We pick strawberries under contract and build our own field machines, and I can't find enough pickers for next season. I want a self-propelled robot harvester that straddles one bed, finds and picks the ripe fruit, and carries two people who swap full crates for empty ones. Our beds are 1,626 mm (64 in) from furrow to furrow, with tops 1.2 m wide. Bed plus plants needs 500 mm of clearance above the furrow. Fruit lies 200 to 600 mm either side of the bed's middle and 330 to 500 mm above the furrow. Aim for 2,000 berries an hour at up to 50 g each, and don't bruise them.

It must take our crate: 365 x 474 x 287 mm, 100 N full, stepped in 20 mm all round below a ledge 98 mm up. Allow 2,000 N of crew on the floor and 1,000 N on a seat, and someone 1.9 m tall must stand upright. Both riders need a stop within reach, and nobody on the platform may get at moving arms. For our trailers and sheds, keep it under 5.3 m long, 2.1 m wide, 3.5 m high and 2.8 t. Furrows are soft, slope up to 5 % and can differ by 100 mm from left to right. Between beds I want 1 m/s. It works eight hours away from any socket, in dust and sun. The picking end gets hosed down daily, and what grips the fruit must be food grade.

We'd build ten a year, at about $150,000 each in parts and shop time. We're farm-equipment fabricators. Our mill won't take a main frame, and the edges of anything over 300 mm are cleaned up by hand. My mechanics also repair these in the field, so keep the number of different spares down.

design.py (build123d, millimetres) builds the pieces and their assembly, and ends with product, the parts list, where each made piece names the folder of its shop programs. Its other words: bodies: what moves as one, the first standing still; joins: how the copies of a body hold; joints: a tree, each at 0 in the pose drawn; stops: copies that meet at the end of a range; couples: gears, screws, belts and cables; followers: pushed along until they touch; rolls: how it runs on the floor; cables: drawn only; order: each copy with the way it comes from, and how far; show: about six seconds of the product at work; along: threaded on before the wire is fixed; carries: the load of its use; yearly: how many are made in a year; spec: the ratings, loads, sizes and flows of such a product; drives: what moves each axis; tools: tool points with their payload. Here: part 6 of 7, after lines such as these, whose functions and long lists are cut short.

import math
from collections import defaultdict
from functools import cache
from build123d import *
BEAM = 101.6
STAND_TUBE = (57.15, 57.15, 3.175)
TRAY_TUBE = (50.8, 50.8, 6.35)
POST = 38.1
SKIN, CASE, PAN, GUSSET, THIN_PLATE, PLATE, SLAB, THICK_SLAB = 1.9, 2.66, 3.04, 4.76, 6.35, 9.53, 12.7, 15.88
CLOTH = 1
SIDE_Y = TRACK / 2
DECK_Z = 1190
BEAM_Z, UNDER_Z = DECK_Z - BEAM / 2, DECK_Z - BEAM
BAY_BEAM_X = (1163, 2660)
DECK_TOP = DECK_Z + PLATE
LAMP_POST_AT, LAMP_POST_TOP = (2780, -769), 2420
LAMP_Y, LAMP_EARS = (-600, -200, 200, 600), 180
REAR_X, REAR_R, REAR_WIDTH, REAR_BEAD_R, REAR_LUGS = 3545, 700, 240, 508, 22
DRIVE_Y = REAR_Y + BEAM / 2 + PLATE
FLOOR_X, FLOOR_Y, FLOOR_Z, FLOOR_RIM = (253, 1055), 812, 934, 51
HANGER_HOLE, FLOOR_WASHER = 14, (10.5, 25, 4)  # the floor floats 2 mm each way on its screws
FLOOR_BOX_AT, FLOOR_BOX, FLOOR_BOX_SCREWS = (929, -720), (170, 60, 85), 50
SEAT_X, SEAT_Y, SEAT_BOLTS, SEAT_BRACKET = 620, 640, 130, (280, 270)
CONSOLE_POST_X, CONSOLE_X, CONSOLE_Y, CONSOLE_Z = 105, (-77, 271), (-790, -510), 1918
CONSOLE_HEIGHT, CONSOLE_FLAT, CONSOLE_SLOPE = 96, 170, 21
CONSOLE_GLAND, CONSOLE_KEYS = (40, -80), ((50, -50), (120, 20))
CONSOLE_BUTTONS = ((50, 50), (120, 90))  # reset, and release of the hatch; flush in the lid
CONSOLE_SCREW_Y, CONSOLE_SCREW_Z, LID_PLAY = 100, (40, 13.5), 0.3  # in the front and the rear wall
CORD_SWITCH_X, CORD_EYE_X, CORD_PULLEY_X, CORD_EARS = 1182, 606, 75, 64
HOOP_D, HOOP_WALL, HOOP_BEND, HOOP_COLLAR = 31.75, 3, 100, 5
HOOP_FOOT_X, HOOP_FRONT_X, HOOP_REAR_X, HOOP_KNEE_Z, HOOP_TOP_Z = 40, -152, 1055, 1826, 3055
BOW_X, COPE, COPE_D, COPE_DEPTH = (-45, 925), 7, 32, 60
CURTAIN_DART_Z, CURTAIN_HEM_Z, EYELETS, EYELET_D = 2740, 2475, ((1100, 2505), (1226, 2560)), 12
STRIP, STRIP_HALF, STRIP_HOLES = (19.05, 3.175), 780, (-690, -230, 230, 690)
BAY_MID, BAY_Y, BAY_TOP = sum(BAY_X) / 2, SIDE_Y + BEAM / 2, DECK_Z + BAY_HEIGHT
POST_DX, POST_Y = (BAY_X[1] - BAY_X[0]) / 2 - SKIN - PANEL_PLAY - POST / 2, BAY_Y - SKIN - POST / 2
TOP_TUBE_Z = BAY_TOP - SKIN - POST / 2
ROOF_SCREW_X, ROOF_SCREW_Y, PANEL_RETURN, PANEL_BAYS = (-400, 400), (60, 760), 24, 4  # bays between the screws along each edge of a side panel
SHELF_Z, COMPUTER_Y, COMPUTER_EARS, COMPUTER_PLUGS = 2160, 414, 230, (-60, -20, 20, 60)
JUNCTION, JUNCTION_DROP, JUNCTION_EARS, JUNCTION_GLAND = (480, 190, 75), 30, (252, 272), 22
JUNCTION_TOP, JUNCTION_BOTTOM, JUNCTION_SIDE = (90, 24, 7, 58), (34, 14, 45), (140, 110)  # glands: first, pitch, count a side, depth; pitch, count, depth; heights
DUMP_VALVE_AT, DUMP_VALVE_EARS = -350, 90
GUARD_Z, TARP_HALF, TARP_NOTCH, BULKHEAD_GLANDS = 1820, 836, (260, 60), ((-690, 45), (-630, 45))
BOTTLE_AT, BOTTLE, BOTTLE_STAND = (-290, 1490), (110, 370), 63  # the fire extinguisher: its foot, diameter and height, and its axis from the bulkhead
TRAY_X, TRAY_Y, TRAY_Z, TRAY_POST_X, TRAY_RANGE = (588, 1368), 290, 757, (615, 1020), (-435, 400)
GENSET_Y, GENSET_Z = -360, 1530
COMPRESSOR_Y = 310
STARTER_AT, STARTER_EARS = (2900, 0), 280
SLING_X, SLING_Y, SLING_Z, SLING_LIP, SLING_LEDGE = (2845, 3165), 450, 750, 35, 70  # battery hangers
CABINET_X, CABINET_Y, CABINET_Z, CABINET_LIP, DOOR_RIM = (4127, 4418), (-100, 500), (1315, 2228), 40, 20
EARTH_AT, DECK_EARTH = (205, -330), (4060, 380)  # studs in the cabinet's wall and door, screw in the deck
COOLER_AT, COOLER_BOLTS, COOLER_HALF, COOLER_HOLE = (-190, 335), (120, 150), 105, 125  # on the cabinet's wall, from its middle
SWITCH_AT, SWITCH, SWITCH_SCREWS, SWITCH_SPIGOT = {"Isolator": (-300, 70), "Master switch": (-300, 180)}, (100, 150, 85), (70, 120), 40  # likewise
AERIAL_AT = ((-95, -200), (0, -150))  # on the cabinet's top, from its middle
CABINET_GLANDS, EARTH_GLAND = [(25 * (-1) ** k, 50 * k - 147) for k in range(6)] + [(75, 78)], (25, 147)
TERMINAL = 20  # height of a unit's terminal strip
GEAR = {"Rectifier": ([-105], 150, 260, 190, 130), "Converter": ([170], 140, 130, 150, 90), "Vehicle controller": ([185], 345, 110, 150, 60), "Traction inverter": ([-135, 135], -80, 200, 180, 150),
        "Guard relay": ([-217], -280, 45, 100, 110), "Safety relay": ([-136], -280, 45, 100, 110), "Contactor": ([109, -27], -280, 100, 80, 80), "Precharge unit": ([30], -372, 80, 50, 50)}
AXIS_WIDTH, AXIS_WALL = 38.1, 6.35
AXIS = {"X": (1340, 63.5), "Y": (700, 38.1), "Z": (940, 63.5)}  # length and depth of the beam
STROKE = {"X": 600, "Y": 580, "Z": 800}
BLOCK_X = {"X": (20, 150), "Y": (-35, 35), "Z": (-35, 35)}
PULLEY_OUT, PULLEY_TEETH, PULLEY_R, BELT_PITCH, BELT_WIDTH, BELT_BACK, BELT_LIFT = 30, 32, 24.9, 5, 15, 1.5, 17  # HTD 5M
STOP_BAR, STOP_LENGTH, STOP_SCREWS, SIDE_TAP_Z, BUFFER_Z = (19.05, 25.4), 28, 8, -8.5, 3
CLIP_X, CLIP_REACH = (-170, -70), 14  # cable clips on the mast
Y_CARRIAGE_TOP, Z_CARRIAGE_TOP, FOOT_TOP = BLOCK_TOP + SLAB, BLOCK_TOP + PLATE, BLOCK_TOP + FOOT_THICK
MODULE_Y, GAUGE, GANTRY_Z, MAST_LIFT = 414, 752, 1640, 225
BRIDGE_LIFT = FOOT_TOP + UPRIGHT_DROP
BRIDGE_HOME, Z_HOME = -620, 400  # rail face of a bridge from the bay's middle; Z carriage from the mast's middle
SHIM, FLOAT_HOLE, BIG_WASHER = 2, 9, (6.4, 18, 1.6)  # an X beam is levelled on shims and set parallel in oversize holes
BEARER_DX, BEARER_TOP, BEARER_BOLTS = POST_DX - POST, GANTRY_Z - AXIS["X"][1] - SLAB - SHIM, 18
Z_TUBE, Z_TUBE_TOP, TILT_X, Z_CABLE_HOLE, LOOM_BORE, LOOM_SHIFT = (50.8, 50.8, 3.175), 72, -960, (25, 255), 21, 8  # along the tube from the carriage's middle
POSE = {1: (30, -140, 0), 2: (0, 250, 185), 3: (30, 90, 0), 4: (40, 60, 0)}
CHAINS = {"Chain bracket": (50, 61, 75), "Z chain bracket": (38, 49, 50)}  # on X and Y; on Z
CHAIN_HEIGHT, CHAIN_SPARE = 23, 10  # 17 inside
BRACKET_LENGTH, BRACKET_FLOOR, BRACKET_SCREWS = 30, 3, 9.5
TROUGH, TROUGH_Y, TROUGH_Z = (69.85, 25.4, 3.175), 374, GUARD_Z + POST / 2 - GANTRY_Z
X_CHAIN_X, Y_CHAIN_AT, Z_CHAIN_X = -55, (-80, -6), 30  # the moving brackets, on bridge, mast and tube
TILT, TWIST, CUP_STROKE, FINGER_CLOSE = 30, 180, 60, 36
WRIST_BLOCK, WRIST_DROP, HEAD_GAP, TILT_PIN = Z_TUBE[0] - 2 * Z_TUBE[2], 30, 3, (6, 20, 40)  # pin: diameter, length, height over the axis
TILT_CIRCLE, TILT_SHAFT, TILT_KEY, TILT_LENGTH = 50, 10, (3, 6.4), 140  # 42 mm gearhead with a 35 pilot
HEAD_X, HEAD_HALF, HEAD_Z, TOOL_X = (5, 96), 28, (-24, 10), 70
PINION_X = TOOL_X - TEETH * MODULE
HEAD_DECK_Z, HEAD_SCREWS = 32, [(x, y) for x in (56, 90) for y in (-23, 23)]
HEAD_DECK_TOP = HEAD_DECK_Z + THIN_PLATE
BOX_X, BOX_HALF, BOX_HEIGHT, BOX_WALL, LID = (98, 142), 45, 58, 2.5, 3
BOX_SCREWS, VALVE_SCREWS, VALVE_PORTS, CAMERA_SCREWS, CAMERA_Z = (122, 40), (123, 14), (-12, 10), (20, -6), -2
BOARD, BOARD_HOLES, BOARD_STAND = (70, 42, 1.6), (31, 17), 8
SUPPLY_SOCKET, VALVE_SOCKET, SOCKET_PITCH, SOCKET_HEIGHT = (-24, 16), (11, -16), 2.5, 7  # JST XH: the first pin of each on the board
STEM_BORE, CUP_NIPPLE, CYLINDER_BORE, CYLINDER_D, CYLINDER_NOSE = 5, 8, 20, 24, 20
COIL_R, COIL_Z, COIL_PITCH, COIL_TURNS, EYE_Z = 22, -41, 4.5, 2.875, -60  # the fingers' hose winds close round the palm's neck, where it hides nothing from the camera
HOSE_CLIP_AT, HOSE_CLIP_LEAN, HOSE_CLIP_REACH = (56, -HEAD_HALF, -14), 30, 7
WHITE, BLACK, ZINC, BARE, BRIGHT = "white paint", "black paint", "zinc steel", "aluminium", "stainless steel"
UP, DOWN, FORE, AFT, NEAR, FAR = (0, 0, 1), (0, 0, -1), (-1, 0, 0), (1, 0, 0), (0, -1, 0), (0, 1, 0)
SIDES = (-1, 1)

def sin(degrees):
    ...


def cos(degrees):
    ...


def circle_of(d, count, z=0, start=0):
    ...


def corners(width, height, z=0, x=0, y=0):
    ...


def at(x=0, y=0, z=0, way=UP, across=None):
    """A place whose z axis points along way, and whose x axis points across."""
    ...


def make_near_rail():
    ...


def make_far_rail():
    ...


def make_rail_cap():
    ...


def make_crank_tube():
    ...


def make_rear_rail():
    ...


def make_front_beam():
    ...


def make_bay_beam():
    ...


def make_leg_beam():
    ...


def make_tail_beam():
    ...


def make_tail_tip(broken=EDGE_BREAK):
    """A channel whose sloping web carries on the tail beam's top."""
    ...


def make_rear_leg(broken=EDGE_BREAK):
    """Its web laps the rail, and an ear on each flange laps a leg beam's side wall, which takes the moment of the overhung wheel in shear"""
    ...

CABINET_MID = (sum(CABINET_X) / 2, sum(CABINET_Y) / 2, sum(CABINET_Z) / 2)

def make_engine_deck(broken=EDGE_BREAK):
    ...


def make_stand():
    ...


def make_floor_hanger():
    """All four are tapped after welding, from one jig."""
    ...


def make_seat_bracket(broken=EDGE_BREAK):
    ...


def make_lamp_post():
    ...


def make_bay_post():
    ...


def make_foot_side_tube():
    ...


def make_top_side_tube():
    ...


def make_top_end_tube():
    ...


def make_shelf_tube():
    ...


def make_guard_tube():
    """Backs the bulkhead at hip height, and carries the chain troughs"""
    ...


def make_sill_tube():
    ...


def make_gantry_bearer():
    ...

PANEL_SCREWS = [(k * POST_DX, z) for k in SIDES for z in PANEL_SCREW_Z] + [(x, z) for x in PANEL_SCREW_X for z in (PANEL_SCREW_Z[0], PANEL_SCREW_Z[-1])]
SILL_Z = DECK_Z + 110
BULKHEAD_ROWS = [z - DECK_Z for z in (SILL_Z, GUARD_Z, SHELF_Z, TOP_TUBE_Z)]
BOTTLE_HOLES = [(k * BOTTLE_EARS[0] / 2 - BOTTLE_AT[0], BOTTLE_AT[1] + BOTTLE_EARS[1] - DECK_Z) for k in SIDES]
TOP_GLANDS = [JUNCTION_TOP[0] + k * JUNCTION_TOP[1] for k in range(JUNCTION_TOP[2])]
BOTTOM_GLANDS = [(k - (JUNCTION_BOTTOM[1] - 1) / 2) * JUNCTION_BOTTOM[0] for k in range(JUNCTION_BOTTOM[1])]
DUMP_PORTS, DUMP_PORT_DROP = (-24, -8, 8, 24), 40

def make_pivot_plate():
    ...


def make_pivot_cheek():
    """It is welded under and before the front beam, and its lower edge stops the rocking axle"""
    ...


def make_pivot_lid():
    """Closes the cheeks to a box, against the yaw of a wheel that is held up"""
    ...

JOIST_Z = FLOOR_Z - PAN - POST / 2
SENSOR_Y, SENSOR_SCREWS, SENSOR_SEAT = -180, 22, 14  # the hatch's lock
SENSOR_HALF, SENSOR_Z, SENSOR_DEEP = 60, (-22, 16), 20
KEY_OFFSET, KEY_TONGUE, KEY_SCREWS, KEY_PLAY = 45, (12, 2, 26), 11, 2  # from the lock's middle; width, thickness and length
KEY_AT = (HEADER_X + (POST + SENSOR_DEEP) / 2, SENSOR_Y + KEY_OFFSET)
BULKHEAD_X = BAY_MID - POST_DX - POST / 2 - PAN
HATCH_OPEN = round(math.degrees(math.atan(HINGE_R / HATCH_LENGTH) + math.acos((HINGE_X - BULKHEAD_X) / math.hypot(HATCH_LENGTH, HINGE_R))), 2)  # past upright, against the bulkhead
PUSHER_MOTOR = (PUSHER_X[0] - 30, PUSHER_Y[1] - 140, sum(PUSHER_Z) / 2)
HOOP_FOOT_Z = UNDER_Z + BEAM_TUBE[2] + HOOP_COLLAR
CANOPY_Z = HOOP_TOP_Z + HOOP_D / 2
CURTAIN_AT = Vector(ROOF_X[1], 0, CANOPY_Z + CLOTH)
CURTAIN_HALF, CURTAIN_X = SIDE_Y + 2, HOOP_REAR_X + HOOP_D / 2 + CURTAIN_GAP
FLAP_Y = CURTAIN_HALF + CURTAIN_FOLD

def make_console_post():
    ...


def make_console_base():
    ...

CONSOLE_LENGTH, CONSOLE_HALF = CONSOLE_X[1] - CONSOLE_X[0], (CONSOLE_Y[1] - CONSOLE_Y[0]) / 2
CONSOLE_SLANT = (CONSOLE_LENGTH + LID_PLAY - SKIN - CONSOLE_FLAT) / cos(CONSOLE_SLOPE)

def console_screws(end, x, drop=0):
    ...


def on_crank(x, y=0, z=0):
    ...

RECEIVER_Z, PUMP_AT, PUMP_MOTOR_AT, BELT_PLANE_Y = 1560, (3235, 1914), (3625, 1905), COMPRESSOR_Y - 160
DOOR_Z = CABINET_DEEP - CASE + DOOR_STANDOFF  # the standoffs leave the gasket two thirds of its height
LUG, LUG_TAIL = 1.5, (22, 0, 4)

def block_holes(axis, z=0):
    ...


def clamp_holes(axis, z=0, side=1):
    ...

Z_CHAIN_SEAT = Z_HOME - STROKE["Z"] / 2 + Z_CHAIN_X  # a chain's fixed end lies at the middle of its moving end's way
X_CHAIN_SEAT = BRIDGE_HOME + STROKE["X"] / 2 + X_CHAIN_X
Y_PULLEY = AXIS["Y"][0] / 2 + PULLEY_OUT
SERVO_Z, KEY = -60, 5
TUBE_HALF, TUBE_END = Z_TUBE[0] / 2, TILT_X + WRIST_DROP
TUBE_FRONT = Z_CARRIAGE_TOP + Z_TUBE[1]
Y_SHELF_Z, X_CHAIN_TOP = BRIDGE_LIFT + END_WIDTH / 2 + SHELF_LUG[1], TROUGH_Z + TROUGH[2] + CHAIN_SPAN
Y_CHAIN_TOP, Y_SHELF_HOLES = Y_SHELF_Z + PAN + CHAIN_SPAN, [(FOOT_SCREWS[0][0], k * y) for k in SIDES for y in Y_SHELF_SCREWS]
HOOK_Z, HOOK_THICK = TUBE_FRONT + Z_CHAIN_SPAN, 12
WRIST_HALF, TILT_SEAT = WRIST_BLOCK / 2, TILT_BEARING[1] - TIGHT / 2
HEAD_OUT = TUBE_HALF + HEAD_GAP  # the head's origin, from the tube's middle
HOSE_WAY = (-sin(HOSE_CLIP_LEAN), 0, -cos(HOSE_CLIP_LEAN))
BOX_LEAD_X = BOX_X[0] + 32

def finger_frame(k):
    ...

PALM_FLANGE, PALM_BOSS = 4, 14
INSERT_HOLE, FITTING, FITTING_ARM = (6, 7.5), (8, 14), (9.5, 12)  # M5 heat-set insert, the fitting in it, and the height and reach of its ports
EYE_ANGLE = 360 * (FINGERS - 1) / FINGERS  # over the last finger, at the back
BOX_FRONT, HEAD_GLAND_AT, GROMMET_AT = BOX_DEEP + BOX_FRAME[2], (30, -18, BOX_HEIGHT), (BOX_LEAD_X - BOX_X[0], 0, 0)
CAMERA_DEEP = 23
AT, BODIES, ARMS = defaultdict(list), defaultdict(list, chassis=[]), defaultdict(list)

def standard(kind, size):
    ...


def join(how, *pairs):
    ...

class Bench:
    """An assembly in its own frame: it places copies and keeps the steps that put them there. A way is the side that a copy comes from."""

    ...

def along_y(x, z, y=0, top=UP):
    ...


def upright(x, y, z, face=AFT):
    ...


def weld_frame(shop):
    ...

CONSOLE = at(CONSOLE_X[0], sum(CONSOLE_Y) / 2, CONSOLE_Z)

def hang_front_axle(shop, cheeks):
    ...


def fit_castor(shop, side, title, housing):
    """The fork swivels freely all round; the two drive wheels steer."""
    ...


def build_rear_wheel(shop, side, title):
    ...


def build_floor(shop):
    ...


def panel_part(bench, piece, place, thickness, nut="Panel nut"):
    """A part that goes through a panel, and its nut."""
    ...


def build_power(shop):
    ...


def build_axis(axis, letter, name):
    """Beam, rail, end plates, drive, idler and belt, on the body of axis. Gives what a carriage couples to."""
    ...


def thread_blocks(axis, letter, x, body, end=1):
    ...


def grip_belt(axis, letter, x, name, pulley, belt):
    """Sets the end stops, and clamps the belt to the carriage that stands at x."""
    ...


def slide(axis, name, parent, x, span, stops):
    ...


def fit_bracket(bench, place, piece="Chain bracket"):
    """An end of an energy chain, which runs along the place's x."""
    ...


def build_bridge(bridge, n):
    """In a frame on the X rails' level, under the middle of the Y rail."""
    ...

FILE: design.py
def build_gantry(shop, side, arms):
    """Two X beams and the two arms that share them; the rear arm is the front one turned half round."""
    halves = [shop.within(at(BAY_MID, side * MODULE_Y, GANTRY_Z, UP, way)) for way in (AFT, FORE)]
    stands = [BRIDGE_HOME + POSE[n][0] for n in arms]
    for half, n, x, other, x_other in zip(halves, arms, stands, arms[::-1], stands[::-1]):
        name, axis = f"x {n}", half.aside(at(0, -GAUGE / 2))
        drive_parts = build_axis(axis, "X", name)
        thread_blocks(axis, "X", x, name, -1)
        thread_blocks(axis, "X", -x_other - sum(BLOCK_X["X"]), f"x {other}")
        stops = grip_belt(axis, "X", x, name, *drive_parts)
        half.put("Shim", *[at(k * BEARER_DX, -GAUGE / 2, BEARER_TOP - GANTRY_Z) for k in SIDES], travel=30)
        half.fit(axis, f"x axis {n}", UP, 1100)
        bolts = corners(2 * BEARER_DX, 2 * BEARER_BOLTS, -AXIS["X"][1], 0, -GAUGE / 2)
        half.put("Large washer", *[at(*p) for p in bolts], travel=20)
        half.screws("Cap screw", 6, 25, [(u, v, z + BIG_WASHER[2]) for u, v, z in bolts])
        slide(axis, name, "chassis", x, [-POSE[n][0], STROKE["X"] - POSE[n][0]], stops)
    for half, n, x in zip(halves, arms, stands):
        bridge = half.aside(at(x), f"x {n}")
        ARMS[n] += [half, bridge]
        build_bridge(bridge, n)
        half.fit(bridge, f"arm {n}", (0, -0.01 * side * half.way(AFT)[0], 1), 1600)
        past_buffer = [[0, 0, 100], [20 * v for v in half.way(AFT)], [0, 0, 150]]
        for k in SIDES:
            half.within(at(x, k * GAUGE / 2), f"x {n}").put(standard("Cap screw", "4x25"), *[at(*p) for p in block_holes("X", FOOT_TOP)], way=None, path=past_buffer)
        half.within(at(x, -GAUGE / 2), f"x {n}").screws("Cap screw", 4, 30, clamp_holes("X", FOOT_TOP))
    for half, n, way_out in zip(halves, arms, ([[-1700, 0, 0]], [[-250, 0, 0], [0, 0, 190], [-1450, 0, 0]])):  # a rear arm's trough comes in over the console
        trough = half.aside(at(0, TROUGH_Y, TROUGH_Z))
        trough.put("Chain trough")
        fit_bracket(trough, at(X_CHAIN_SEAT, 0, TROUGH[2]))
        shop.fit(trough, f"chain trough {n}", None, path=[[0, 0, 4], *way_out])
        half.screws("Cap screw", 4, 10, [(k * POST_DX, TROUGH_Y, TROUGH_Z + TROUGH[2]) for k in SIDES])


def sill(shop, end):
    return shop.within(at(BAY_MID + end * (POST_DX - POST / 2), 0, SILL_Z, (-end, 0, 0), (0, -end, 0)))


def equip_bay(shop):
    for k, x in zip(SIDES, BAY_BEAM_X):
        for y in LAMP_Y:
            lamp = shop.within(at(x - k * BEAM / 2, y, BEAM_Z, (-k, 0, 0), (0, -k, 0)))
            lamp.unit(("Picking lamp", at()), ("Picking lamp lens", at()), way=NEAR, travel=100)
            lamp.screws("Cap screw", 6, 10, [(j * LAMP_EARS / 2, 0, 4) for j in SIDES])
        sill(shop, k).put("Junction box", travel=100)
        sill(shop, k).screws("Cap screw", 4, 10, [(i * x, 0, 4) for x in JUNCTION_EARS for i in SIDES], travel=90)
    sill(shop, 1).put("Dump valve", at(DUMP_VALVE_AT), travel=100)
    sill(shop, 1).screws("Cap screw", 4, 10, [(DUMP_VALVE_AT + k * DUMP_VALVE_EARS / 2, 0, 4) for k in SIDES], travel=90)


def close_bay(shop):
    for k in SIDES:
        for j in SIDES:
            shelf = shop.within(at(BAY_MID + k * (POST_DX - POST / 2), j * COMPUTER_Y, SHELF_Z, (-k, 0, 0), (0, -k, 0)))
            shelf.put("Vision computer", way=FAR, travel=450)
            shelf.screws("Cap screw", 4, 10, [(i * COMPUTER_EARS / 2, 0, 4) for i in SIDES])
    front, rear = (shop.within(at(BAY_MID + k * (POST_DX + POST / 2), 0, DECK_Z, (k, 0, 0), (0, k, 0))) for k in SIDES)
    bulkhead = front.aside()
    bulkhead.put("Bulkhead")
    for y, z in BULKHEAD_GLANDS:
        panel_part(bulkhead, "Cable gland", at(-y, z, PAN), PAN, "Gland nut")
    bulkhead.unit(*[(f"Extinguisher {part}", at(-BOTTLE_AT[0], BOTTLE_AT[1] - DECK_Z, PAN)) for part in ("bracket", "bottle", "valve")])
    bulkhead.screws("Cap screw", 5, 16, [(*p, PAN + 3) for p in BOTTLE_HOLES], travel=130)
    bulkhead.nuts("Lock nut", 5, [(*p, 0) for p in BOTTLE_HOLES], DOWN)
    front.fit(bulkhead, "bulkhead")
    front.screws("Button screw", 4, 8, [(y, z, PAN) for y in STRIP_HOLES for z in BULKHEAD_ROWS])
    rear.put("End tarp", way=FAR, travel=1300)
    rows = (SILL_Z - DECK_Z, TOP_TUBE_Z - DECK_Z)
    rear.put("Clamp strip", *[at(0, z, CLOTH) for z in rows], travel=20)
    rear.screws("Button screw", 4, 10, [(y, z, CLOTH + STRIP[1]) for y in STRIP_HOLES for z in rows])
    for k in SIDES:
        roof = shop.within(at(BAY_MID, 0, BAY_TOP - SKIN, UP, (k, 0, 0)))
        roof.put("Roof half")
        roof.screws("Button screw", 4, 8, [(x, POST_Y, SKIN) for x in ROOF_SCREW_X] + [(j * POST_DX, y, SKIN) for j in SIDES for y in ROOF_SCREW_Y])
        panel = shop.within(at(BAY_MID, k * (BAY_Y - SKIN), DECK_Z, (0, k, 0), (-k, 0, 0)))
        panel.put("Shroud side")
        panel.screws("Button screw", 4, 8, [(*p, SKIN) for p in PANEL_SCREWS])
    post = shop.within(upright(LAMP_POST_AT[0] + TRAY_TUBE[1] / 2, LAMP_POST_AT[1], LAMP_POST_TOP))
    post.unit(("Work lamp", at()), ("Work lamp lens", at()), way=AFT)
    post.screws("Cap screw", 6, 10, [(-z, 0, 4) for z in (20, 50)])


def fit_platform(shop):
    for k in SIDES:
        seat = shop.within(at(SEAT_X, k * SEAT_Y, DECK_Z))
        seat.unit(("Seat cushion", at()), ("Seat back", at()), ("Seat hinge", at(0, -200, 0, NEAR)), ("Seat hinge", at(0, 204, 0, NEAR)))
        seat.screws("Cap screw", 6, 16, corners(SEAT_BOLTS, SEAT_BOLTS, -GUSSET), DOWN, singly=True, travel=130)
        face = shop.within(at(0, k * BAY_Y, BEAM_Z))
        out = (0, k, 0)
        face.put("Pull switch", at(CORD_SWITCH_X, 0, 0, out), way=out)
        face.screws("Cap screw", 5, 10, [(CORD_SWITCH_X, 5 * k, j * CORD_EARS / 2) for j in SIDES], out)
        face.put("Cord eye", at(CORD_EYE_X, 0, -20, out), way=out, travel=20)
        face.put("Cord anchor", at(CORD_PULLEY_X, 0, -25, out, (-k, 0, 0)), way=out)
        face.screws("Cap screw", 5, 10, [(CORD_PULLEY_X + j * 12, 4 * k, -25) for j in SIDES], out)
    console = shop.within(CONSOLE)
    for end, x, inward in ((0, 2 * SKIN, AFT), (1, CONSOLE_LENGTH - SKIN, FORE)):
        console.clinch("Console tray-1", "Clinch nut", 4, console_screws(end, x), inward, inward)
    panel_part(console, "Cable gland", at(*CONSOLE_GLAND, 0, DOWN), SKIN, "Gland nut")
    lid = console.aside(at(z=CONSOLE_HEIGHT))
    lid.put("Console lid", at(z=-SKIN))
    for piece, spot in zip(("Stop button", "Key switch", "Push button", "Push button"), CONSOLE_KEYS + CONSOLE_BUTTONS):
        panel_part(lid, piece, at(*spot), SKIN)
    slope = at(CONSOLE_FLAT, 0, -2 * SKIN, (sin(CONSOLE_SLOPE), 0, cos(CONSOLE_SLOPE)), (cos(CONSOLE_SLOPE), 0, -sin(CONSOLE_SLOPE)))
    panel_part(lid, "Joystick", slope * Pos(CONSOLE_SLANT / 2, 0, 2 * SKIN), SKIN)
    console.fit(lid, "console lid")
    console.screws("Button screw", 4, 8, console_screws(0, 0), FORE)
    console.screws("Button screw", 4, 8, console_screws(1, CONSOLE_LENGTH + LID_PLAY + SKIN), AFT)
    canopy = shop.aside()
    hoops = [canopy.put("Side hoop", at(0, -SIDE_Y))]
    bows = canopy.put("Canopy bow", *[along_y(x, HOOP_TOP_Z) for x in BOW_X], way=FAR)
    hoops.append(canopy.put("Side hoop", at(0, SIDE_Y), way=FAR))
    join("weld", (hoops, bows))
    for k, hoop in zip(SIDES, hoops):
        join("weld", (hoop, canopy.put("Grab rail", at(0, k * SIDE_Y), way=(1, 0, -1))))
        join("weld", (hoop, canopy.put("Hoop foot", *[at(x, k * SIDE_Y, HOOP_FOOT_Z) for x in (HOOP_FOOT_X, HOOP_REAR_X)], way=DOWN, travel=30)))
    shop.fit(canopy, "canopy frame", UP, 1400)
    shop.put("Floor washer", *[at(HOOP_FOOT_X, k * SIDE_Y, UNDER_Z, DOWN) for k in SIDES], way=DOWN, travel=30)  # the same thick washer bridges the wide hole
    for x, under in ((HOOP_FOOT_X, FLOOR_WASHER[2]), (HOOP_REAR_X, 0)):
        shop.screws("Cap screw", 10, 25, [(x, k * SIDE_Y, UNDER_Z - under) for k in SIDES], DOWN, singly=True, travel=100)
    cloth = shop.aside()
    roof, curtain = cloth.put("Canopy roof", at(z=CANOPY_Z)), cloth.put("Canopy curtain", at(*CURTAIN_AT))
    join("sew", (roof, curtain))
    for k in SIDES:
        join("sew", (curtain, cloth.put("Curtain hem", at(CURTAIN_X, k * (FLAP_Y + 1.5 * CLOTH) + CLOTH / 2, CURTAIN_HEM_Z, NEAR), way=(0, k, 0), travel=10)))
        join("crimp", (cloth.put("Eyelet", *[at(x, k * FLAP_Y, z, (0, k, 0)) for x, z in EYELETS], way=(0, k, 0), travel=10), curtain))
    shop.fit(cloth, "canopy", (1, 0, 2), 800)
    shop.put("Clamp strip", *[along_y(x, CANOPY_Z + CLOTH) for x in BOW_X])
    shop.screws("Button screw", 4, 45, [(x, y, CANOPY_Z + CLOTH + STRIP[1]) for x in BOW_X for y in STRIP_HOLES])
    shop.nuts("Lock nut", 4, [(x, y, CANOPY_Z - HOOP_D) for x in BOW_X for y in STRIP_HOLES], DOWN)


LEAD, CORD, AIR, RED, EARTH = "black rubber", "#c8404a plastic", "#5fa8d8 plastic", "#c0281e rubber", "#9ac21e plastic"
HOT_AIR = "#5fa8d8 rubber"  # compressor discharge hose for 260 C and 20 bar: a blue silicone cover
TOP_GLAND_X, BOTTOM_GLAND_X = POST_DX - POST / 2 - JUNCTION_TOP[3], POST_DX - POST / 2 - JUNCTION_BOTTOM[2]  # from the bay's middle
BOTTOM_GLAND_Z, TOP_GLAND_Z = SILL_Z - JUNCTION_DROP - JUNCTION_GLAND, SILL_Z - JUNCTION_DROP + JUNCTION[1] + JUNCTION_GLAND
SERVO_END, DECK_RUN = 216, DECK_TOP + 13  # from a pulley's axis to the servo's plugs; height of the cables on the deck
# An arm's loom lies flat in its chains, each lead in a lane of its own; in the riser and the Z tube the leads lie round the air hose. Diameter, lane, and angle round the hose:
LOOM = {"z": (7.5, -21, 0), "board": (5, -13.5, 300), "twist": (5, -7, 60), "tilt": (5, 7, 120), "camera": (4, 13.5, 240), "y": (7.5, 21, 180)}
LOOM_R, LOOM_BEND, RISER = 6.75, 45, (-756, 300, 250)  # radius of the bundle, of the flat loom's turns, and the top of the riser


def terminal(name, across=0, copy=0, edge=-1):
    """A place on the lower or the upper terminal strip of a unit in the cabinet."""
    places, up, _, height, depth = GEAR[name]
    return CABINET_X[0] + CASE + depth - 15, CABINET_MID[1] + places[copy] + across, CABINET_MID[2] + up + edge * (height + TERMINAL) / 2


def from_box(end, gland, d):
    """Down from a junction box onto the beam under it."""
    x, y = BAY_MID + end * BOTTOM_GLAND_X, BOTTOM_GLANDS[gland]
    return [(x, y, BOTTOM_GLAND_Z), (x, y, DECK_Z + d / 2 + 0.5)]


def tie(shop, centre, half, lead, d, z):
    """A cable tie round a square post and the lead that runs up its near face."""
    x, y = lead[0], lead[1] - d / 2 - 1
    ring = [(centre[0] + i * (half + 2), centre[1] + j * (half + 2), z) for i, j in ((-1, -1), (-1, 1), (1, 1), (1, -1))]
    shop.run(2, LEAD, (x, y, z), (x - d / 2 - 2, y, z), *ring, (x + d / 2 + 2, y, z), (x + 1, y, z))

def wire_cabinet(shop):
    pin, front, (_, middle_y, middle_z) = shop.pin, CABINET_X[0] + 200, CABINET_MID
    before = lambda spot, x: (front + x, *spot[1:])

    def link(d, a, b, x, finish=LEAD):
        """From one terminal strip to another, in front of the units."""
        shop.run(d, finish, a, before(a, x), before(b, x), b)

    def to_deck(gland, lane):
        x, y = (middle + offset for middle, offset in zip(CABINET_MID, CABINET_GLANDS[gland]))
        return [(x, y, DECK_RUN), (4090, y, DECK_RUN), (3880, lane, DECK_RUN)]

    def over(gland, z):
        return *(middle + offset for middle, offset in zip(CABINET_MID, CABINET_GLANDS[gland])), z

    def to_bay(lane, gland, d):
        box = from_box(1, gland, d)
        return [(2825, lane, DECK_RUN), (2755, box[1][1], DECK_RUN), (2712, *box[1][1:]), *box[::-1]]

    # the two supplies come in through their switches on the far wall
    (main_x, level), (master_x, _) = ((CABINET_X[0] + deep, middle_z + up) for up, deep in SWITCH_AT.values())
    outside, under, wall = CABINET_Y[1] + SWITCH[2] / 2, level - SWITCH[1] / 2 - 30, CABINET_Y[1]
    shop.run(25, LEAD, (3030, GENSET_Y + 30, 1675), (3030, -160, 1675), (3030, -160, DECK_RUN + 22), (3030, outside, DECK_RUN + 22), (3400, outside, DECK_RUN), (main_x, outside, DECK_RUN), (main_x, outside, under))
    feed = terminal("Rectifier", 105)
    shop.run(20, LEAD, (main_x, wall, level), (main_x, wall - 72, level), (front + 15, wall - 72, level + 80), before(feed, 15), feed)
    for k, finish in zip(SIDES, (LEAD, RED)):
        x, y, z, bus = sum(SLING_X) / 2 + 60 * k, SLING_Y - 170, DECK_RUN + 1 - 7 * k, terminal("Contactor", 30 + 8 * k)
        shop.run(13, finish, (x, y, SLING_Z + PAN + 216), (x, y, 1060 - 10 * k), (3270 + 10 * k, y, 1060 - 10 * k), (3270 + 10 * k, y, z), (3270 + 10 * k, wall + 16, z), (master_x + 22 * k, wall + 16, z),
                 (master_x + 22 * k, outside, under - 60), (master_x + 22 * k, outside, under))
        shop.run(13, finish, (master_x + 7 * k, wall, level), (master_x + 7 * k, wall - 50, level), (master_x + 7 * k, *bus[1:]), bus)
        link(13, terminal("Rectifier", 70 + 8 * k), terminal("Contactor", -2 + 8 * k), 40, finish)
        link(13, terminal("Contactor", 20 * k, 0, 1), terminal("Contactor", -20 * k, 1, 1), -75 + 10 * k, finish)  # the two contactors lie in series
    # out through the glands in its floor
    for gland, finish, lane, box_gland in ((2, RED, -85, 6), (3, LEAD, -60, 7)):
        start = terminal("Contactor", CABINET_GLANDS[gland][1] - GEAR["Contactor"][0][1], 1)
        shop.run(13, finish, start, over(gland, start[2]), *to_deck(gland, lane), *to_bay(lane, box_gland, 13))
    start = terminal("Converter", -40)
    shop.run(16, LEAD, start, before(start, 65), (front + 65, over(4, 0)[1], 1560), over(4, 1400), *to_deck(4, -38), *to_bay(-38, 8, 16))
    start = terminal("Safety relay", CABINET_GLANDS[0][1] - GEAR["Safety relay"][0][0])
    shop.run(12, LEAD, start, over(0, start[2]), *to_deck(0, -135), *to_bay(-135, 5, 12))
    start = terminal("Vehicle controller", 40)
    shop.run(11, LEAD, start, (over(6, 0)[0], *start[1:]), over(6, 1560), *to_deck(6, -15), *to_bay(-15, 9, 11))  # Ethernet and CAN
    for k, gland, lane, across in ((-1, 1, -110, 38), (1, 5, 20, -32)):
        start = terminal("Traction inverter", across, k > 0)
        shop.run(14, LEAD, start, before(start, 0), (front, start[1], 1500), over(gland, 1400), *to_deck(gland, lane), (REAR_X + 35, lane, DECK_RUN), (REAR_X + 35, lane, REAR_R), (REAR_X + 35, k * (DRIVE_Y - 408), REAR_R))
    link(14, terminal("Contactor", -25), terminal("Converter", -15), -10)
    link(6, terminal("Converter", 20), terminal("Vehicle controller", 20), -80)
    link(5, terminal("Vehicle controller", -40), terminal("Safety relay", 12, edge=1), 80)
    link(8, terminal("Safety relay", -10, edge=1), terminal("Guard relay", 13, edge=1), -65)  # their outputs lie in series, and the hatch's cores pass on
    link(5, terminal("Guard relay", -12), terminal("Precharge unit", -25), -72)
    link(5, terminal("Precharge unit", 25), terminal("Contactor", 40, 1, 1), -100, RED)  # the resistor bridges the second contactor
    link(5, terminal("Precharge unit", 0), terminal("Contactor", 42, 1), -108, RED)
    for k in (0, 1):
        link(12, terminal("Rectifier", 110 * k - 90), terminal("Traction inverter", -70, k), -8)
        link(5, terminal("Guard relay", 12 * k), terminal("Contactor", -40, k), 70 - 130 * k)  # coil and mirror contact
        link(5, terminal("Guard relay", 10 * k - 12, edge=1), terminal("Traction inverter", -10, k), 55)  # safe torque off
        link(5, terminal("Vehicle controller", 10 * k - 30), terminal("Traction inverter", 70, k), 74 - 44 * k)
    wall_lug, door_lug = ((CABINET_X[0] + x, middle_y + EARTH_AT[0], middle_z + EARTH_AT[1] + LUG_TAIL[0]) for x in (CASE + LUG_TAIL[2], DOOR_Z - LUG_TAIL[2]))
    start, (gland_x, gland_y) = terminal("Rectifier", -115), (middle + offset for middle, offset in zip(CABINET_MID, EARTH_GLAND))
    above = lambda lug, dx=0: (lug[0] + dx, lug[1], lug[2] + 45)
    shop.run(5, EARTH, start, before(start, -25), (front - 25, start[1], 1565), (front - 25, wall_lug[1], 1565), above(wall_lug), wall_lug)
    shop.run(5, EARTH, door_lug, above(door_lug), (door_lug[0] - 60, 420, door_lug[2] + 45), (door_lug[0] - 130, 440, 1420), above(wall_lug), wall_lug)
    shop.run(5, EARTH, wall_lug, above(wall_lug), (gland_x, gland_y, 1420), (gland_x, gland_y, DECK_RUN + 5), (4130, DECK_EARTH[1], DECK_RUN + 5), (4105, DECK_EARTH[1], DECK_TOP + LUG_TAIL[2]), (DECK_EARTH[0] + LUG_TAIL[0], DECK_EARTH[1], DECK_TOP + LUG_TAIL[2]))
    for k, (dx, dy) in enumerate(AERIAL_AT):
        x, y, end = CABINET_MID[0] + dx, middle_y + dy, terminal("Vehicle controller", 10 * k - 8)
        shop.run(4, LEAD, (x, y, CABINET_Z[1] - 15), (x, y, 2170), (front - 90, end[1], 2170), before(end, -90), end)
    start, fan = terminal("Rectifier", -60), (CABINET_X[0], middle_y + COOLER_AT[0] + 15, middle_z + COOLER_AT[1])
    shop.run(6, LEAD, start, before(start, -40), before(fan, -40), fan)
    shop.cable(10, LEAD, pin((3090, GENSET_Y + 30, 1672), FAR), (3130, -150, 1690), (3450, 20, 1660), (3560, 70, 1670), (3850, 90, 1690), (3850, 300, 1900), pin((PUMP_MOTOR_AT[0] + 100, 320, PUMP_MOTOR_AT[1]), FORE))


def wire_engine(shop):
    pin = shop.pin
    for k, finish, end in ((-1, RED, on_crank(3480, 195, -20)), (1, LEAD, on_crank(3470, 110, -100))):
        post = (STARTER_AT[0] - 35, STARTER_AT[1] + 150 + 90 * k, DECK_TOP + 193)
        shop.cable(10, finish, pin(post, UP), (post[0] + 70, post[1] - 60, post[2] + 60), (3100, -20 * k, 1400), (3380, -130 - 20 * k, end[2]), pin(end, AFT))
    shop.run(8, RED, (2950, GENSET_Y - 225, 1450), (2950, GENSET_Y - 225, 1300), (2830, -590, 1215), (2770, -300, 1212), (2770, BOTTOM_GLANDS[4], 1200), *from_box(1, 4, 8)[::-1])
    shop.cable(14, LEAD, pin((3154, -585, 1578), AFT), (3409, -590, 1654), (3606, -590, 1642), (3757, -582, 1684), (3825, -525, 1752), pin((3828, GENSET_Y - 108, 1762), FAR))  # the engine's harness
    shop.cable(9, LEAD, pin((3703, GENSET_Y - 205, 1636), NEAR), (3698, -615, 1580), (3688, -600, 1440), pin((3670, GENSET_Y - 155, 1370), FAR))  # fuel return
    shop.cable(9, LEAD, pin((3354, GENSET_Y - 110, 1620), NEAR), (3370, -560, 1560), (3410, -560, 1420), pin((3417, GENSET_Y - 155, 1365), FAR))  # fuel feed
    shop.cable(12, HOT_AIR, pin((PUMP_AT[0] + 160, COMPRESSOR_Y, 2150), AFT), (3640, 260, 2120), (3826, 230, 2024), (3928, 200, 1958), (3956, 170, 1851), (3930, 220, 1700), pin((3880, 270, 1640), (-1, 0.3, -0.6)))  # pump to receiver
    inlet = sill(shop, 1).point((DUMP_VALVE_AT, -DUMP_PORT_DROP, 20))
    shop.run(12, AIR, (2990, COMPRESSOR_Y, RECEIVER_Z), (2800, COMPRESSOR_Y, RECEIVER_Z), (2780, COMPRESSOR_Y, DECK_RUN), (2780, 112, DECK_RUN), (inlet[0], 112, DECK_RUN), (*inlet[:2], DECK_RUN), inlet)


def wire_bay(shop):
    pin = shop.pin
    for d, finish, gland, inset in ((11, RED, 13, 0), (11, LEAD, 12, 20), (11, LEAD, 0, 0), (14, LEAD, 1, 20), (12, LEAD, 2, -20)):  # from the rear box to the front one: 48 V, Ethernet with CAN, 24 V, safety circuits
        side, z = math.copysign(1, BOTTOM_GLANDS[gland]), DECK_Z + d / 2 + 0.5
        legs = [[*from_box(end, gland, d), *[(BAY_MID + end * (BOTTOM_GLAND_X + inset), side * y, z) for y in (300, SIDE_Y - 22 + inset)[not inset:]]] for end in SIDES]
        shop.run(d, finish, *legs[0], *legs[1][::-1])
    coil = sill(shop, 1).point((DUMP_VALVE_AT - 19, 70, 30))
    shop.run(5, LEAD, *from_box(1, 11, 30), (2700, 420, DECK_RUN), (2665, 420, 1260), (2665, 420, 1420), (*coil[:2], 1420), coil)
    for k, x in zip(SIDES, BAY_BEAM_X):  # one lead goes from lamp to lamp
        spot = lambda y, z=BEAM_Z + 40: (x - k * (BEAM / 2 + 30), y, z)
        shop.run(6, LEAD, *from_box(k, 10, 50), spot(180, DECK_Z + 25), spot(180))
        for a, b in ((230, 570), (150, -170), (-230, -570)):
            shop.run(6, LEAD, spot(a), spot(a, DECK_Z + 12), spot(b, DECK_Z + 12), spot(b))
    x, (post_x, post_y), half = BAY_BEAM_X[1] - BEAM / 2 - 12, LAMP_POST_AT, TRAY_TUBE[0] / 2
    up, lamp = (post_x - 10, post_y - half - 4), (post_x - 9, post_y + 24, LAMP_POST_TOP + 48)
    shop.run(6, LEAD, (x, -640, BEAM_Z - 46), (x, -640, UNDER_Z - 20), (2720, -640, UNDER_Z - 8), (2815, -818, UNDER_Z - 8), (2815, -818, DECK_Z + 15), (*up, 1260), (*up, LAMP_POST_TOP),
             (2738, -770, LAMP_POST_TOP + 30), (2745, -727, lamp[2]), lamp)
    for z in (1290, 1740, 2190):
        tie(shop, LAMP_POST_AT, half, up, 6, z)
    for k in SIDES:
        y = k * BAY_Y
        out = [(CORD_SWITCH_X + 50, y + 20 * k, BEAM_Z), (1275, y + 20 * k, BEAM_Z), (1275, y + 20 * k, UNDER_Z - 4)]
        if k < 0:  # it hangs in ties under the rail
            under = [(x, y + 85, UNDER_Z - drop) for x, drop in ((1275, 4), (1523, 4), (1600, 46), (1672, 46), (1749, 4), (2500, 4))]
            shop.run(6, RED, *out, *under, (2540, y + 125, UNDER_Z - 4), (2540, y + 125, 1235), (2625, -650, 1235), (2625, -200, 1215), (2645, BOTTOM_GLANDS[3], 1215), from_box(1, 3, 6)[0])
        else:
            shop.run(6, RED, *out, (1275, y - 125, UNDER_Z - 4), (1275, y - 125, 1235), (1225, 600, 1235), (1225, 120, 1225), *from_box(-1, 8, 60)[::-1])
        buckle = (900, y + 20 * k, BEAM_Z - 8)
        shop.cable(9, ZINC, (CORD_SWITCH_X - 80, y + 20 * k, BEAM_Z + 8 * k), buckle)  # turnbuckle and link, drawn as one rod
        shop.cable(4, CORD, buckle, (CORD_EYE_X, y + 19 * k, BEAM_Z - 20), (CORD_PULLEY_X + 17, y + 14 * k, BEAM_Z - 77))


def wire_platform(shop):
    pin, rail = shop.pin, BEAM / 2 - SIDE_Y

    def through_bulkhead(gland, box_gland, d, x):
        y, z = BULKHEAD_GLANDS[gland][0], DECK_Z + BULKHEAD_GLANDS[gland][1]
        return [*from_box(-1, box_gland, d), (x, -330, DECK_Z + d / 2 + 0.5), (x, y, z), (BULKHEAD_X - 28 - 3 * d, y, z)]

    gland, post = (CONSOLE_X[0] + CONSOLE_GLAND[0], sum(CONSOLE_Y) / 2 + CONSOLE_GLAND[1]), (CONSOLE_POST_X + 10, rail - 9)
    shop.run(16, LEAD, *through_bulkhead(0, 4, 16, 1172), (1030, rail + 14, 1072), (165, rail + 14, 1072), (165, rail + 14, 1185), (165, post[1], 1250), (*post, 1320), (*post, 1720), (gland[0] + 70, post[1], 1790), (*gland, 1850), (*gland, CONSOLE_Z + 14))
    for z in (1349, 1526, 1705):
        tie(shop, (CONSOLE_POST_X, rail + STAND_TUBE[0] / 2), STAND_TUBE[0] / 2, post, 16, z)
    console = shop.within(CONSOLE)
    for x, y, z in [(*spot, CONSOLE_HEIGHT - 41) for spot in CONSOLE_KEYS] + [(CONSOLE_FLAT + 76, 0, 35)]:
        console.cable(4, LEAD, console.pin((*CONSOLE_GLAND, 14), UP), *[(CONSOLE_GLAND[0] + 22, CONSOLE_GLAND[1] + 6, 38)] * (x > 100), (x, y, z))
    for spot in CONSOLE_BUTTONS:
        console.run(4, LEAD, (*CONSOLE_GLAND, 14), (*CONSOLE_GLAND, 30), (*spot, 30), (*spot, CONSOLE_HEIGHT - 41))
    box = shop.within(at(*FLOOR_BOX_AT, FLOOR_Z))
    inlet, outlets = box.point((FLOOR_BOX[0] / 2 + 18, 14, 50)), [box.point((-FLOOR_BOX[0] / 2 - 18, k * 14, 55)) for k in SIDES]
    shop.run(12, LEAD, *through_bulkhead(1, 3, 12, 1205), (1045, -630, 1150), (1072, inlet[1], 1070), (1072, *inlet[1:]), inlet)
    shop.cable(10, "white plastic", pin(tuple(outlets[1]), FORE), (740, -790, 975), (640, -835, 925), (440, -835, 975), (400, -840, 880), (440, -660, 850), (380, -200, 850), pin(PUSHER_MOTOR, FAR))
    spare = [(898 + 112 * cos(a), -765 - a / 25, 986 + 48 * sin(a)) for a in range(225, 945, 45)]  # its spare length lies coiled by the box
    switch = (KEY_AT[0], SENSOR_Y - KEY_OFFSET, JOIST_Z + SENSOR_Z[0] - 10)
    shop.cable(5, RED, pin(tuple(outlets[0]), FORE), (795, -752, 975), *spare, (770, -825, 935), (730, -815, 868), *shop.bends(16, (690, -740, 868), (575, -600, 872), (575, switch[1], 860), (*switch[:2], 860), switch))
    for k in SIDES:  # the curtain's corners are tied to the hoops
        (x, z), y = EYELETS[0], k * FLAP_Y
        turn = [(HOOP_REAR_X + dx, k * (SIDE_Y + dy), z - 20 - 1.5 * step) for step, (dx, dy, _) in enumerate(circle_of(HOOP_D + 6, 8, start=90))]
        shop.cable(4, LEAD, pin((x, y - 8 * k, z), (0, k, 0)), pin((x, y + 2 * k, z), (0, k, 0)), (x - 15, y + 14 * k, z - 8), *turn)


def strand(way, side, flat, lane, angle):
    """The pins of one lead along a loom's way. The lanes begin along side, and turn with the way; the pins in flat lie in them."""
    side, heading, lead = Vector(side), Vector(way[0][2]), []
    for k, (body, point, direction) in enumerate(way):
        ahead = Vector(direction)
        if heading.cross(ahead).length > 1e-4:
            side = side.rotate(Axis((0, 0, 0), heading.cross(ahead)), heading.get_angle(ahead))
        heading = ahead
        offset = side * lane if k in flat else side.rotate(Axis((0, 0, 0), ahead), 180 + angle) * LOOM_R
        lead.append([body, [round(v, 2) for v in Vector(point) + offset], direction])
    return lead


def chain(fixed, moving, start, end, along, reach, bracket="Chain bracket"):
    """An energy chain from the bracket at start to that at end, both in the frame of fixed; reach is how far the moving end can go along.
    Its links are drawn as three round bands side by side"""
    start, end, along, (_, width, radius) = Vector(start), Vector(end), Vector(along), CHAINS[bracket]
    bend = along * (((end - start).dot(along) + reach) / 2 + BRACKET_LENGTH / 2 + CHAIN_SPARE + radius)
    across = end - start - along * (end - start).dot(along)
    path = start + along * BRACKET_LENGTH / 2, start + bend, start + bend + across, end + along * BRACKET_LENGTH / 2
    edge = along.cross(across).normalized() * (width - CHAIN_HEIGHT) / 2
    bands = [fixed.within(body=moving).bends(radius, *[p + edge * k for p in path]) for k in (-1, 0, 1)]
    for band in bands:
        band[0][0] = fixed.body
        fixed.cable(CHAIN_HEIGHT, "black plastic", *band)
    return bands[1]


SHEATH_END = Vector(HEAD_GLAND_AT) + (BOX_X[0], 0, HEAD_DECK_TOP - 8)


def wire_head(head, gripper, n):
    """The board's leads; from the valve block to the cup and its cylinder, and one hose to all three fingers."""
    port = lambda k, side: head.pin((VALVE_SCREWS[0] + VALVE_PORTS[k], 38 * side, HEAD_DECK_Z - 11), (0, side, 0))
    socket = lambda first, k: (BOX_X[0] + BOX_WALL + BOARD_STAND + BOARD[2] + SOCKET_HEIGHT, first[0] + k * SOCKET_PITCH, HEAD_DECK_TOP + BOX_HEIGHT / 2 + first[1])
    _, y, z = plug = socket(VALVE_SOCKET, 3)
    head.cable(3, LEAD, *head.bends(9, plug, (BOX_LEAD_X, y, z), (BOX_LEAD_X, 0, z), (BOX_LEAD_X, 0, HEAD_DECK_Z)))
    for k in range(4):  # the supply's sheath ends in the gland, and its cores go on to their plug
        head.cable(1.2, LEAD, head.pin(SHEATH_END + Vector(0, 1.2 * k - 1.8, 0), DOWN), head.pin(socket(SUPPLY_SOCKET, k), FORE))
    head.cable(4, AIR, port(0, 1), head.pin((94, 55, 32), (-1, 0, 0.6)), head.pin((TOOL_X, 32, HEAD_DECK_TOP + 8), NEAR), head.pin((TOOL_X, CYLINDER_D / 2, HEAD_DECK_TOP + 8), NEAR))
    stem_top = HEAD_DECK_TOP + CUP_STROKE + 46
    head.cable(5, AIR, port(1, 1), head.pin((133, 66, 50), UP), (120, 50, 190), (85, 22, 215), head.within(body=f"cup {n}").pin((TOOL_X, 0, stem_top), DOWN))
    # The fingers' hose runs behind the camera to a clip. From there to the palm's eye it is a loose coil, which takes up the half turn each way; then it goes from tee to tee
    on_coil = lambda angle, z, fall: gripper.pin((COIL_R * cos(angle), COIL_R * sin(angle), z), (sin(angle), -cos(angle), -fall))
    wound = round(360 * COIL_TURNS)
    coil = [on_coil(EYE_ANGLE + wound - a, COIL_Z - COIL_PITCH * a / 360, COIL_PITCH / (2 * math.pi * COIL_R)) for a in range(0, wound - 90, 90)]
    tee = lambda k, side: gripper.within(Location(finger_frame(k))).pin((0, side * FITTING_ARM[1], PALM_BOSS + FITTING_ARM[0]), NEAR)
    clip = Vector(HOSE_CLIP_AT) + Vector(NEAR) * HOSE_CLIP_REACH
    head.cable(4, AIR, port(0, -1), head.pin((96, -53, 19), (-1, 0, -0.2)), head.pin(clip - Vector(HOSE_WAY) * 4, HOSE_WAY), head.pin(clip + Vector(HOSE_WAY) * 4, HOSE_WAY), *coil, on_coil(EYE_ANGLE, EYE_Z, 0), tee(1, 1))
    for k in (1, 0):
        head.cable(4, AIR, tee(k, -1), tee(k - 1, 1))


def wire_arm(shop, n):
    """Every servo, the camera, the head board and the air have a lead of their own, unbroken through the energy chains."""
    half, bridge, mast, head, gripper = ARMS[n]
    (dx, y, down), lift = POSE[n], CHAIN_HEIGHT / 2
    x, top = BRIDGE_HOME + dx, Z_HOME - down
    centre = round(-(half.frame.inverse() * Location((BAY_MID, 0, GANTRY_Z))).position.Y / MODULE_Y)  # 1 if the machine's middle lies toward -y
    glands = sorted((-TOP_GLAND_X, centre * (offset - MODULE_Y), TOP_GLAND_Z - GANTRY_Z) for offset in TOP_GLANDS)
    carriage, tube, wrist = bridge.within(at(y=y), f"y {n}"), mast.within(at(top), f"z {n}"), head.within(body=f"z {n}")
    x_low, x_high, y_low, y_high = TROUGH_Z + TROUGH[2] + lift, X_CHAIN_TOP - lift, Y_SHELF_Z + PAN + lift, Y_CHAIN_TOP - lift
    (y_x, y_seat), ear, hook, bore = Y_CHAIN_AT, BRACKET_LENGTH / 2, Y_CARRIAGE_TOP + AXIS["Z"][1] + HOOK_Z - lift, Z_CARRIAGE_TOP + TUBE_HALF - LOOM_SHIFT
    riser, knee, behind, beside = RISER[:2], RISER[2], X_CHAIN_X - ear - LOOM_BEND, y_seat + ear + LOOM_BEND
    # the loom's way, from the end of the bay to the grommet in the Z tube
    way = half.bends(32, (*riser, 70), RISER, (riser[0], TROUGH_Y, knee), (-650, TROUGH_Y, knee), (-570, TROUGH_Y, x_low), (X_CHAIN_SEAT - ear, TROUGH_Y, x_low))
    spreads = len(way) - 5
    way += chain(half, bridge.body, (X_CHAIN_SEAT, TROUGH_Y, x_low), (x + X_CHAIN_X, TROUGH_Y, x_high), AFT, STROKE["X"] / 2)
    way += bridge.bends(LOOM_BEND, (X_CHAIN_X - ear, TROUGH_Y, x_high), (behind, TROUGH_Y, x_high), (behind, 305, x_high), (behind, 170, y_low), (behind, 150, y_low))
    y_leaves = len(way) - 1
    way += bridge.bends(LOOM_BEND, (behind, 150, y_low), (behind, 135, y_low), (y_x, 60, y_low), (y_x, y_seat + ear, y_low))[1:]
    way += chain(bridge, carriage.body, (y_x, y_seat, y_low), (y_x, y + y_seat, y_high), NEAR, STROKE["Y"] / 2)
    way += carriage.bends(LOOM_BEND, (y_x, y_seat + ear, y_high), (y_x, beside, y_high), (0, beside, y_high))
    z_leaves, seat = len(way), MAST_LIFT + Z_CHAIN_SEAT + ear
    way += carriage.bends(32, (0, beside, y_high), (hook, beside, y_high), (hook, beside, seat + 66), (hook, 0, seat + 18), (hook, 0, seat))[1:]
    way += chain(mast, tube.body, (Z_CHAIN_SEAT, 0, HOOK_Z - lift), (top + Z_CHAIN_X, 0, TUBE_FRONT + lift), FORE, STROKE["Z"] / 2, "Z chain bracket")
    flat, turn, out = range(spreads, len(way) + 1), (TUBE_FRONT + lift - bore) / 2, TUBE_END + Z_CABLE_HOLE[1]
    way += tube.bends(turn, (Z_CHAIN_X + ear, 0, TUBE_FRONT + lift), (Z_TUBE_TOP + 4 + turn, 0, TUBE_FRONT + lift), (Z_TUBE_TOP + 4 + turn, 0, bore), (out, 0, bore), (out, 0, TUBE_FRONT + 4))

    def lead(name, gland, stop=None):
        """From a gland of the junction box, under the riser and along the loom."""
        line = strand(way[:stop], half.way(FORE), flat, *LOOM[name][1:])
        start, foot = half.point(gland), line[0][1][:2]
        return shop.bends(24, start, (*start[:2], GANTRY_Z - 40), (*foot, GANTRY_Z), (*foot, GANTRY_Z + 30)) + line

    servo_x, servo_y, servo_z = SERVO_END - AXIS["X"][0] / 2 - PULLEY_OUT, -GAUGE / 2, SERVO_Z - SLAB - AXIS["X"][1]
    approach = [(*glands[0][:2], -98), *([(-TOP_GLAND_X, -300, -98)] if centre < 0 else [])]
    half.run(7.5, LEAD, glands[0], *approach, (-660, servo_y + 36, -98), (servo_x + 30, servo_y + 24, -98), (servo_x + 30, servo_y - 14, servo_z), (servo_x, servo_y - 14, servo_z))
    # the computer's four plugs: 24 V with RS-485, EtherCAT to the arm's own junction, Ethernet to the switch, and the camera
    *plugs, camera = [(24 + POST / 2 - POST_DX, centre * offset, SHELF_Z - 94 - GANTRY_Z) for offset in COMPUTER_PLUGS]
    sides = [(-BOTTOM_GLAND_X, centre * (JUNCTION[0] / 2 + JUNCTION_GLAND - MODULE_Y), SILL_Z + up - GANTRY_Z) for up in JUNCTION_SIDE]
    starts = [[glands[1], (*glands[1][:2], -40)]] + [[gland, (gland[0], plug[1], gland[2]), (gland[0], plug[1], -40)] for gland, plug in zip(sides, plugs[1:])]
    for d, start, plug in zip((8, 6, 6), starts, plugs):
        half.run(d, LEAD, *start, (-764, plug[1], 80), (-764, plug[1], 330), (*plug[:2], 390), plug)
    back, plug = SERVO_Z - SLAB - AXIS["Y"][1], SERVO_END - Y_PULLEY
    half.cable(7.5, LEAD, *lead("y", glands[2], y_leaves), *bridge.bends(24, (-126, 70, y_low - 25), (-126, -10, BRIDGE_LIFT + 14), (back, -80, BRIDGE_LIFT + 14), (back, plug, BRIDGE_LIFT + 14)))
    clips, foot = -AXIS_WIDTH / 2 - CLIP_REACH, SERVO_END - AXIS["Z"][0] / 2 - PULLEY_OUT
    half.cable(7.5, LEAD, *lead("z", glands[3], z_leaves),
               *mast.bends(24, (y_high - MAST_LIFT, clips, -75), (y_high - MAST_LIFT, clips, -42), (5, clips, -42), (CLIP_X[1] + 25, clips, SIDE_TAP_Z), (foot + 40, clips, SIDE_TAP_Z), (foot + 40, clips, -70), (foot + 40, -14, back - AXIS["Z"][1] + AXIS["Y"][1]), (foot, -14, back - AXIS["Z"][1] + AXIS["Y"][1])))
    out, plug = WRIST_DROP + Z_CABLE_HOLE[1], -HEAD_OUT - WRIST_HALF - TILT_LENGTH - 8
    wrist.cable(5, LEAD, *lead("tilt", glands[4]), (28, 18, out - 20), *wrist.bends(16, (5, 40, 190), (-10, 40, 150), (-10, 40, 0), (plug - 18, 34, 0), (plug - 18, 0, 0), (plug, 0, 0)))
    # from the grommet to the head each line hangs in a loop, with slack for the tilt each way
    wrist.cable(5, LEAD, *lead("twist", glands[5]), (55, -10, out - 8), (88, -16, out - 38), (48, -12, 205), head.pin((PINION_X, 0, HEAD_DECK_TOP + 108), DOWN))
    wrist.cable(5, LEAD, *lead("board", glands[6]), (95, -18, out + 15), (140, -18, 180), *[head.pin(SHEATH_END + (0, 0, dz), DOWN) for dz in (32, 0)])
    wrist.cable(4, LEAD, *half.bends(20, camera, (*camera[:2], 400), (-785, camera[1], 350), (-785, camera[1], knee + 30), (-785, 240, knee + 30)), *strand(way, half.way(FORE), flat, *LOOM["camera"][1:])[2:],
                (50, 22, out + 17), (100, 52, out - 22), (95, 64, 120), head.pin((HEAD_X[1] + CAMERA_DEEP / 2, 66, 20), DOWN), head.pin((HEAD_X[1] + CAMERA_DEEP / 2, 42, CAMERA_Z), NEAR))
    outlet, rear = sill(shop, 1).point((DUMP_VALVE_AT + DUMP_PORTS[(1, 3, 2, 0)[n - 1]], -DUMP_PORT_DROP, JUNCTION_BOTTOM[2])), half.way(AFT)[0] < 0
    rises, lane = half.point((riser[0], 36 * centre, 1225 - GANTRY_Z)), 2612 + 2 * n
    across = [(lane, outlet[1] + math.copysign(45, rises[1] if rear else 1), 1225)]
    across += [(lane, rises[1] - math.copysign(40, rises[1]), 1225)] * (centre > 0) if rear else [(lane, 766 + 4 * n, 1225), (2450, 766 + 4 * n, 1194), (1350, 766 + 4 * n, 1194), (1232, 766 + 4 * n, 1215), (1232, rises[1], 1215)]
    inlet = VALVE_SCREWS[0] + VALVE_PORTS[1]
    wrist.cable(6, AIR, *shop.bends(19, outlet, (*outlet[:2], 1225), *across, rises, (*rises[:2], 1440)), *half.bends(19, (riser[0], 36 * centre, -190), (riser[0], 36 * centre, -175), *[(-TOP_GLAND_X, 36 * centre, z) for z in (-140, -50)], (*riser, 0), (*riser, 30)),
                *way, (70, -30, out + 3), (130, -54, out - 22), (145, -62, 150), head.pin((inlet, -60, HEAD_DECK_Z + 11), DOWN), head.pin((inlet, -38, HEAD_DECK_Z - 11), FAR))
    wire_head(head, gripper, n)


SHOP = Bench()
HOUSINGS = hang_front_axle(SHOP, weld_frame(SHOP))
equip_bay(SHOP)
build_floor(SHOP)
WHEELS = [fit_castor(SHOP, *corner) for corner in zip(SIDES, ("near", "far"), HOUSINGS)] + [build_rear_wheel(SHOP, k, title) for k, title in zip(SIDES, ("near", "far"))]
build_power(SHOP)
build_gantry(SHOP, -1, (1, 2))
build_gantry(SHOP, 1, (3, 4))
close_bay(SHOP)
fit_platform(SHOP)
for wire in (wire_cabinet, wire_engine, wire_bay, wire_platform):
    wire(SHOP)
for number in ARMS:
    wire_arm(SHOP, number)

# One round of work: creep along the bed, reach down, draw the fruit into the fingers, twist it off, and lay it in the crate, the front arms first; then the crate goes to the crew
REACH = {1: (200, 180, -620, 15), 2: (250, -150, -430, -15), 3: (150, -160, -600, -12), 4: (280, 220, -640, 18)}  # x, y, z, tilt


def arms(**joints):
    return {f"{name} {n}": value(n) if callable(value) else value for name, value in joints.items() for n in ARMS}


def grip(angle, some):
    return {f"finger {n}{letter}": angle for n in some for letter in "abc"}


def over_crate(places):
    """Each arm's x, y and z there, in two moves: across, then down."""
    return [{f"{axis} {n}": place["xyz".index(axis)] for n, place in places.items() for axis in axes} for axes in ("xy", "z")]


def let_go(some):
    return {**grip(0, some), **{f"cup {n}": 0 for n in some}}

FRONT_DROP, REAR_DROP = {1: (110, 425, -410), 3: (110, -375, -410)}, {2: (555, -535, -225), 4: (515, 225, -410)}
SHOW = [
    {"move": {"roll": 400, "tray": 200, **arms(x=lambda n: REACH[n][0], y=lambda n: REACH[n][1])}, "seconds": 1},
    {"move": {"tray": 300, **arms(z=lambda n: REACH[n][2], tilt=lambda n: REACH[n][3])}, "seconds": 0.6},
    {"move": arms(cup=CUP_STROKE), "seconds": 0.2},
    {"move": grip(FINGER_CLOSE * 2 / 3, ARMS), "seconds": 0.2},
    {"move": arms(twist=TWIST), "seconds": 0.3},
    {"move": {"tray": TRAY_RANGE[1], **arms(z=0, tilt=0, twist=0)}, "seconds": 0.6},
    {"move": over_crate(FRONT_DROP)[0], "seconds": 0.4},
    {"move": over_crate(FRONT_DROP)[1], "seconds": 0.4},
    {"move": let_go(FRONT_DROP), "seconds": 0.2},
    {"move": {f"z {n}": 0 for n in FRONT_DROP}, "seconds": 0.4},
    {"move": {**{f"{axis} {n}": 0 for axis in "xy" for n in FRONT_DROP}, **over_crate(REAR_DROP)[0]}, "seconds": 0.5},
    {"move": over_crate(REAR_DROP)[1], "seconds": 0.4},
    {"move": let_go(REAR_DROP), "seconds": 0.2},
    {"move": {f"z {n}": 0 for n in REAR_DROP}, "seconds": 0.4},
    {"move": {"tray": TRAY_RANGE[0]}, "seconds": 4.2},
    {"move": {"hatch": HATCH_OPEN}, "seconds": 0.6},
]

if __name__ == "__main__":
    assembly = Compound(children=[
        *[place * make_near_rail() for place in AT["Near rail"]],  # Near rail
        *[place * make_front_beam() for place in AT["Front beam"]],  # Front beam
        *[place * make_bay_beam() for place in AT["Bay beam"]],  # Bay beam
        *[place * make_far_rail() for place in AT["Far rail"]],  # Far rail
        *[place * make_crank_tube() for place in AT["Crank tube"]],  # Crank tube
        *[place * make_rear_rail() for place in AT["Rear rail"]],  # Rear rail
        *[place * make_rail_cap() for place in AT["Rail cap"]],  # Rail cap
        *[place * make_stand() for place in AT["Stand"]],  # Stand
        *[place * make_floor_hanger() for place in AT["Floor hanger"]],  # Floor hanger
        *[place * make_seat_bracket() for place in AT["Seat bracket"]],  # Seat bracket
        *[place * make_leg_beam() for place in AT["Leg beam"]],  # Leg beam
        *[place * make_tail_beam() for place in AT["Tail beam"]],  # Tail beam
        *[place * make_tail_tip() for place in AT["Tail tip"]],  # Tail tip
        *[place * make_rear_leg() for place in AT["Rear leg"]],  # Rear leg
        *[place * make_engine_deck() for place in AT["Engine deck"]],  # Engine deck
        *[place * make_pivot_plate() for place in AT["Pivot plate"]],  # Pivot plate
        *[place * make_pivot_cheek() for place in AT["Pivot cheek"]],  # Pivot cheek
        *[place * make_pivot_lid() for place in AT["Pivot lid"]],  # Pivot lid
        *[place * make_bay_post() for place in AT["Bay post"]],  # Bay post
        *[place * make_sill_tube() for place in AT["Sill tube"]],  # Sill tube
        *[place * make_guard_tube() for place in AT["Guard tube"]],  # Guard tube
        *[place * make_shelf_tube() for place in AT["Shelf tube"]],  # Shelf tube
        *[place * make_top_end_tube() for place in AT["Top end tube"]],  # Top end tube
        *[place * make_gantry_bearer() for place in AT["Gantry bearer"]],  # Gantry bearer
        *[place * make_foot_side_tube() for place in AT["Foot side tube"]],  # Foot side tube
        *[place * make_top_side_tube() for place in AT["Top side tube"]],  # Top side tube
        *[place * make_lamp_post() for place in AT["Lamp post"]],  # Lamp post
        *[place * make_console_post() for place in AT["Console post"]],  # Console post
        *[place * make_console_base() for place in AT["Console base"]],  # Console base
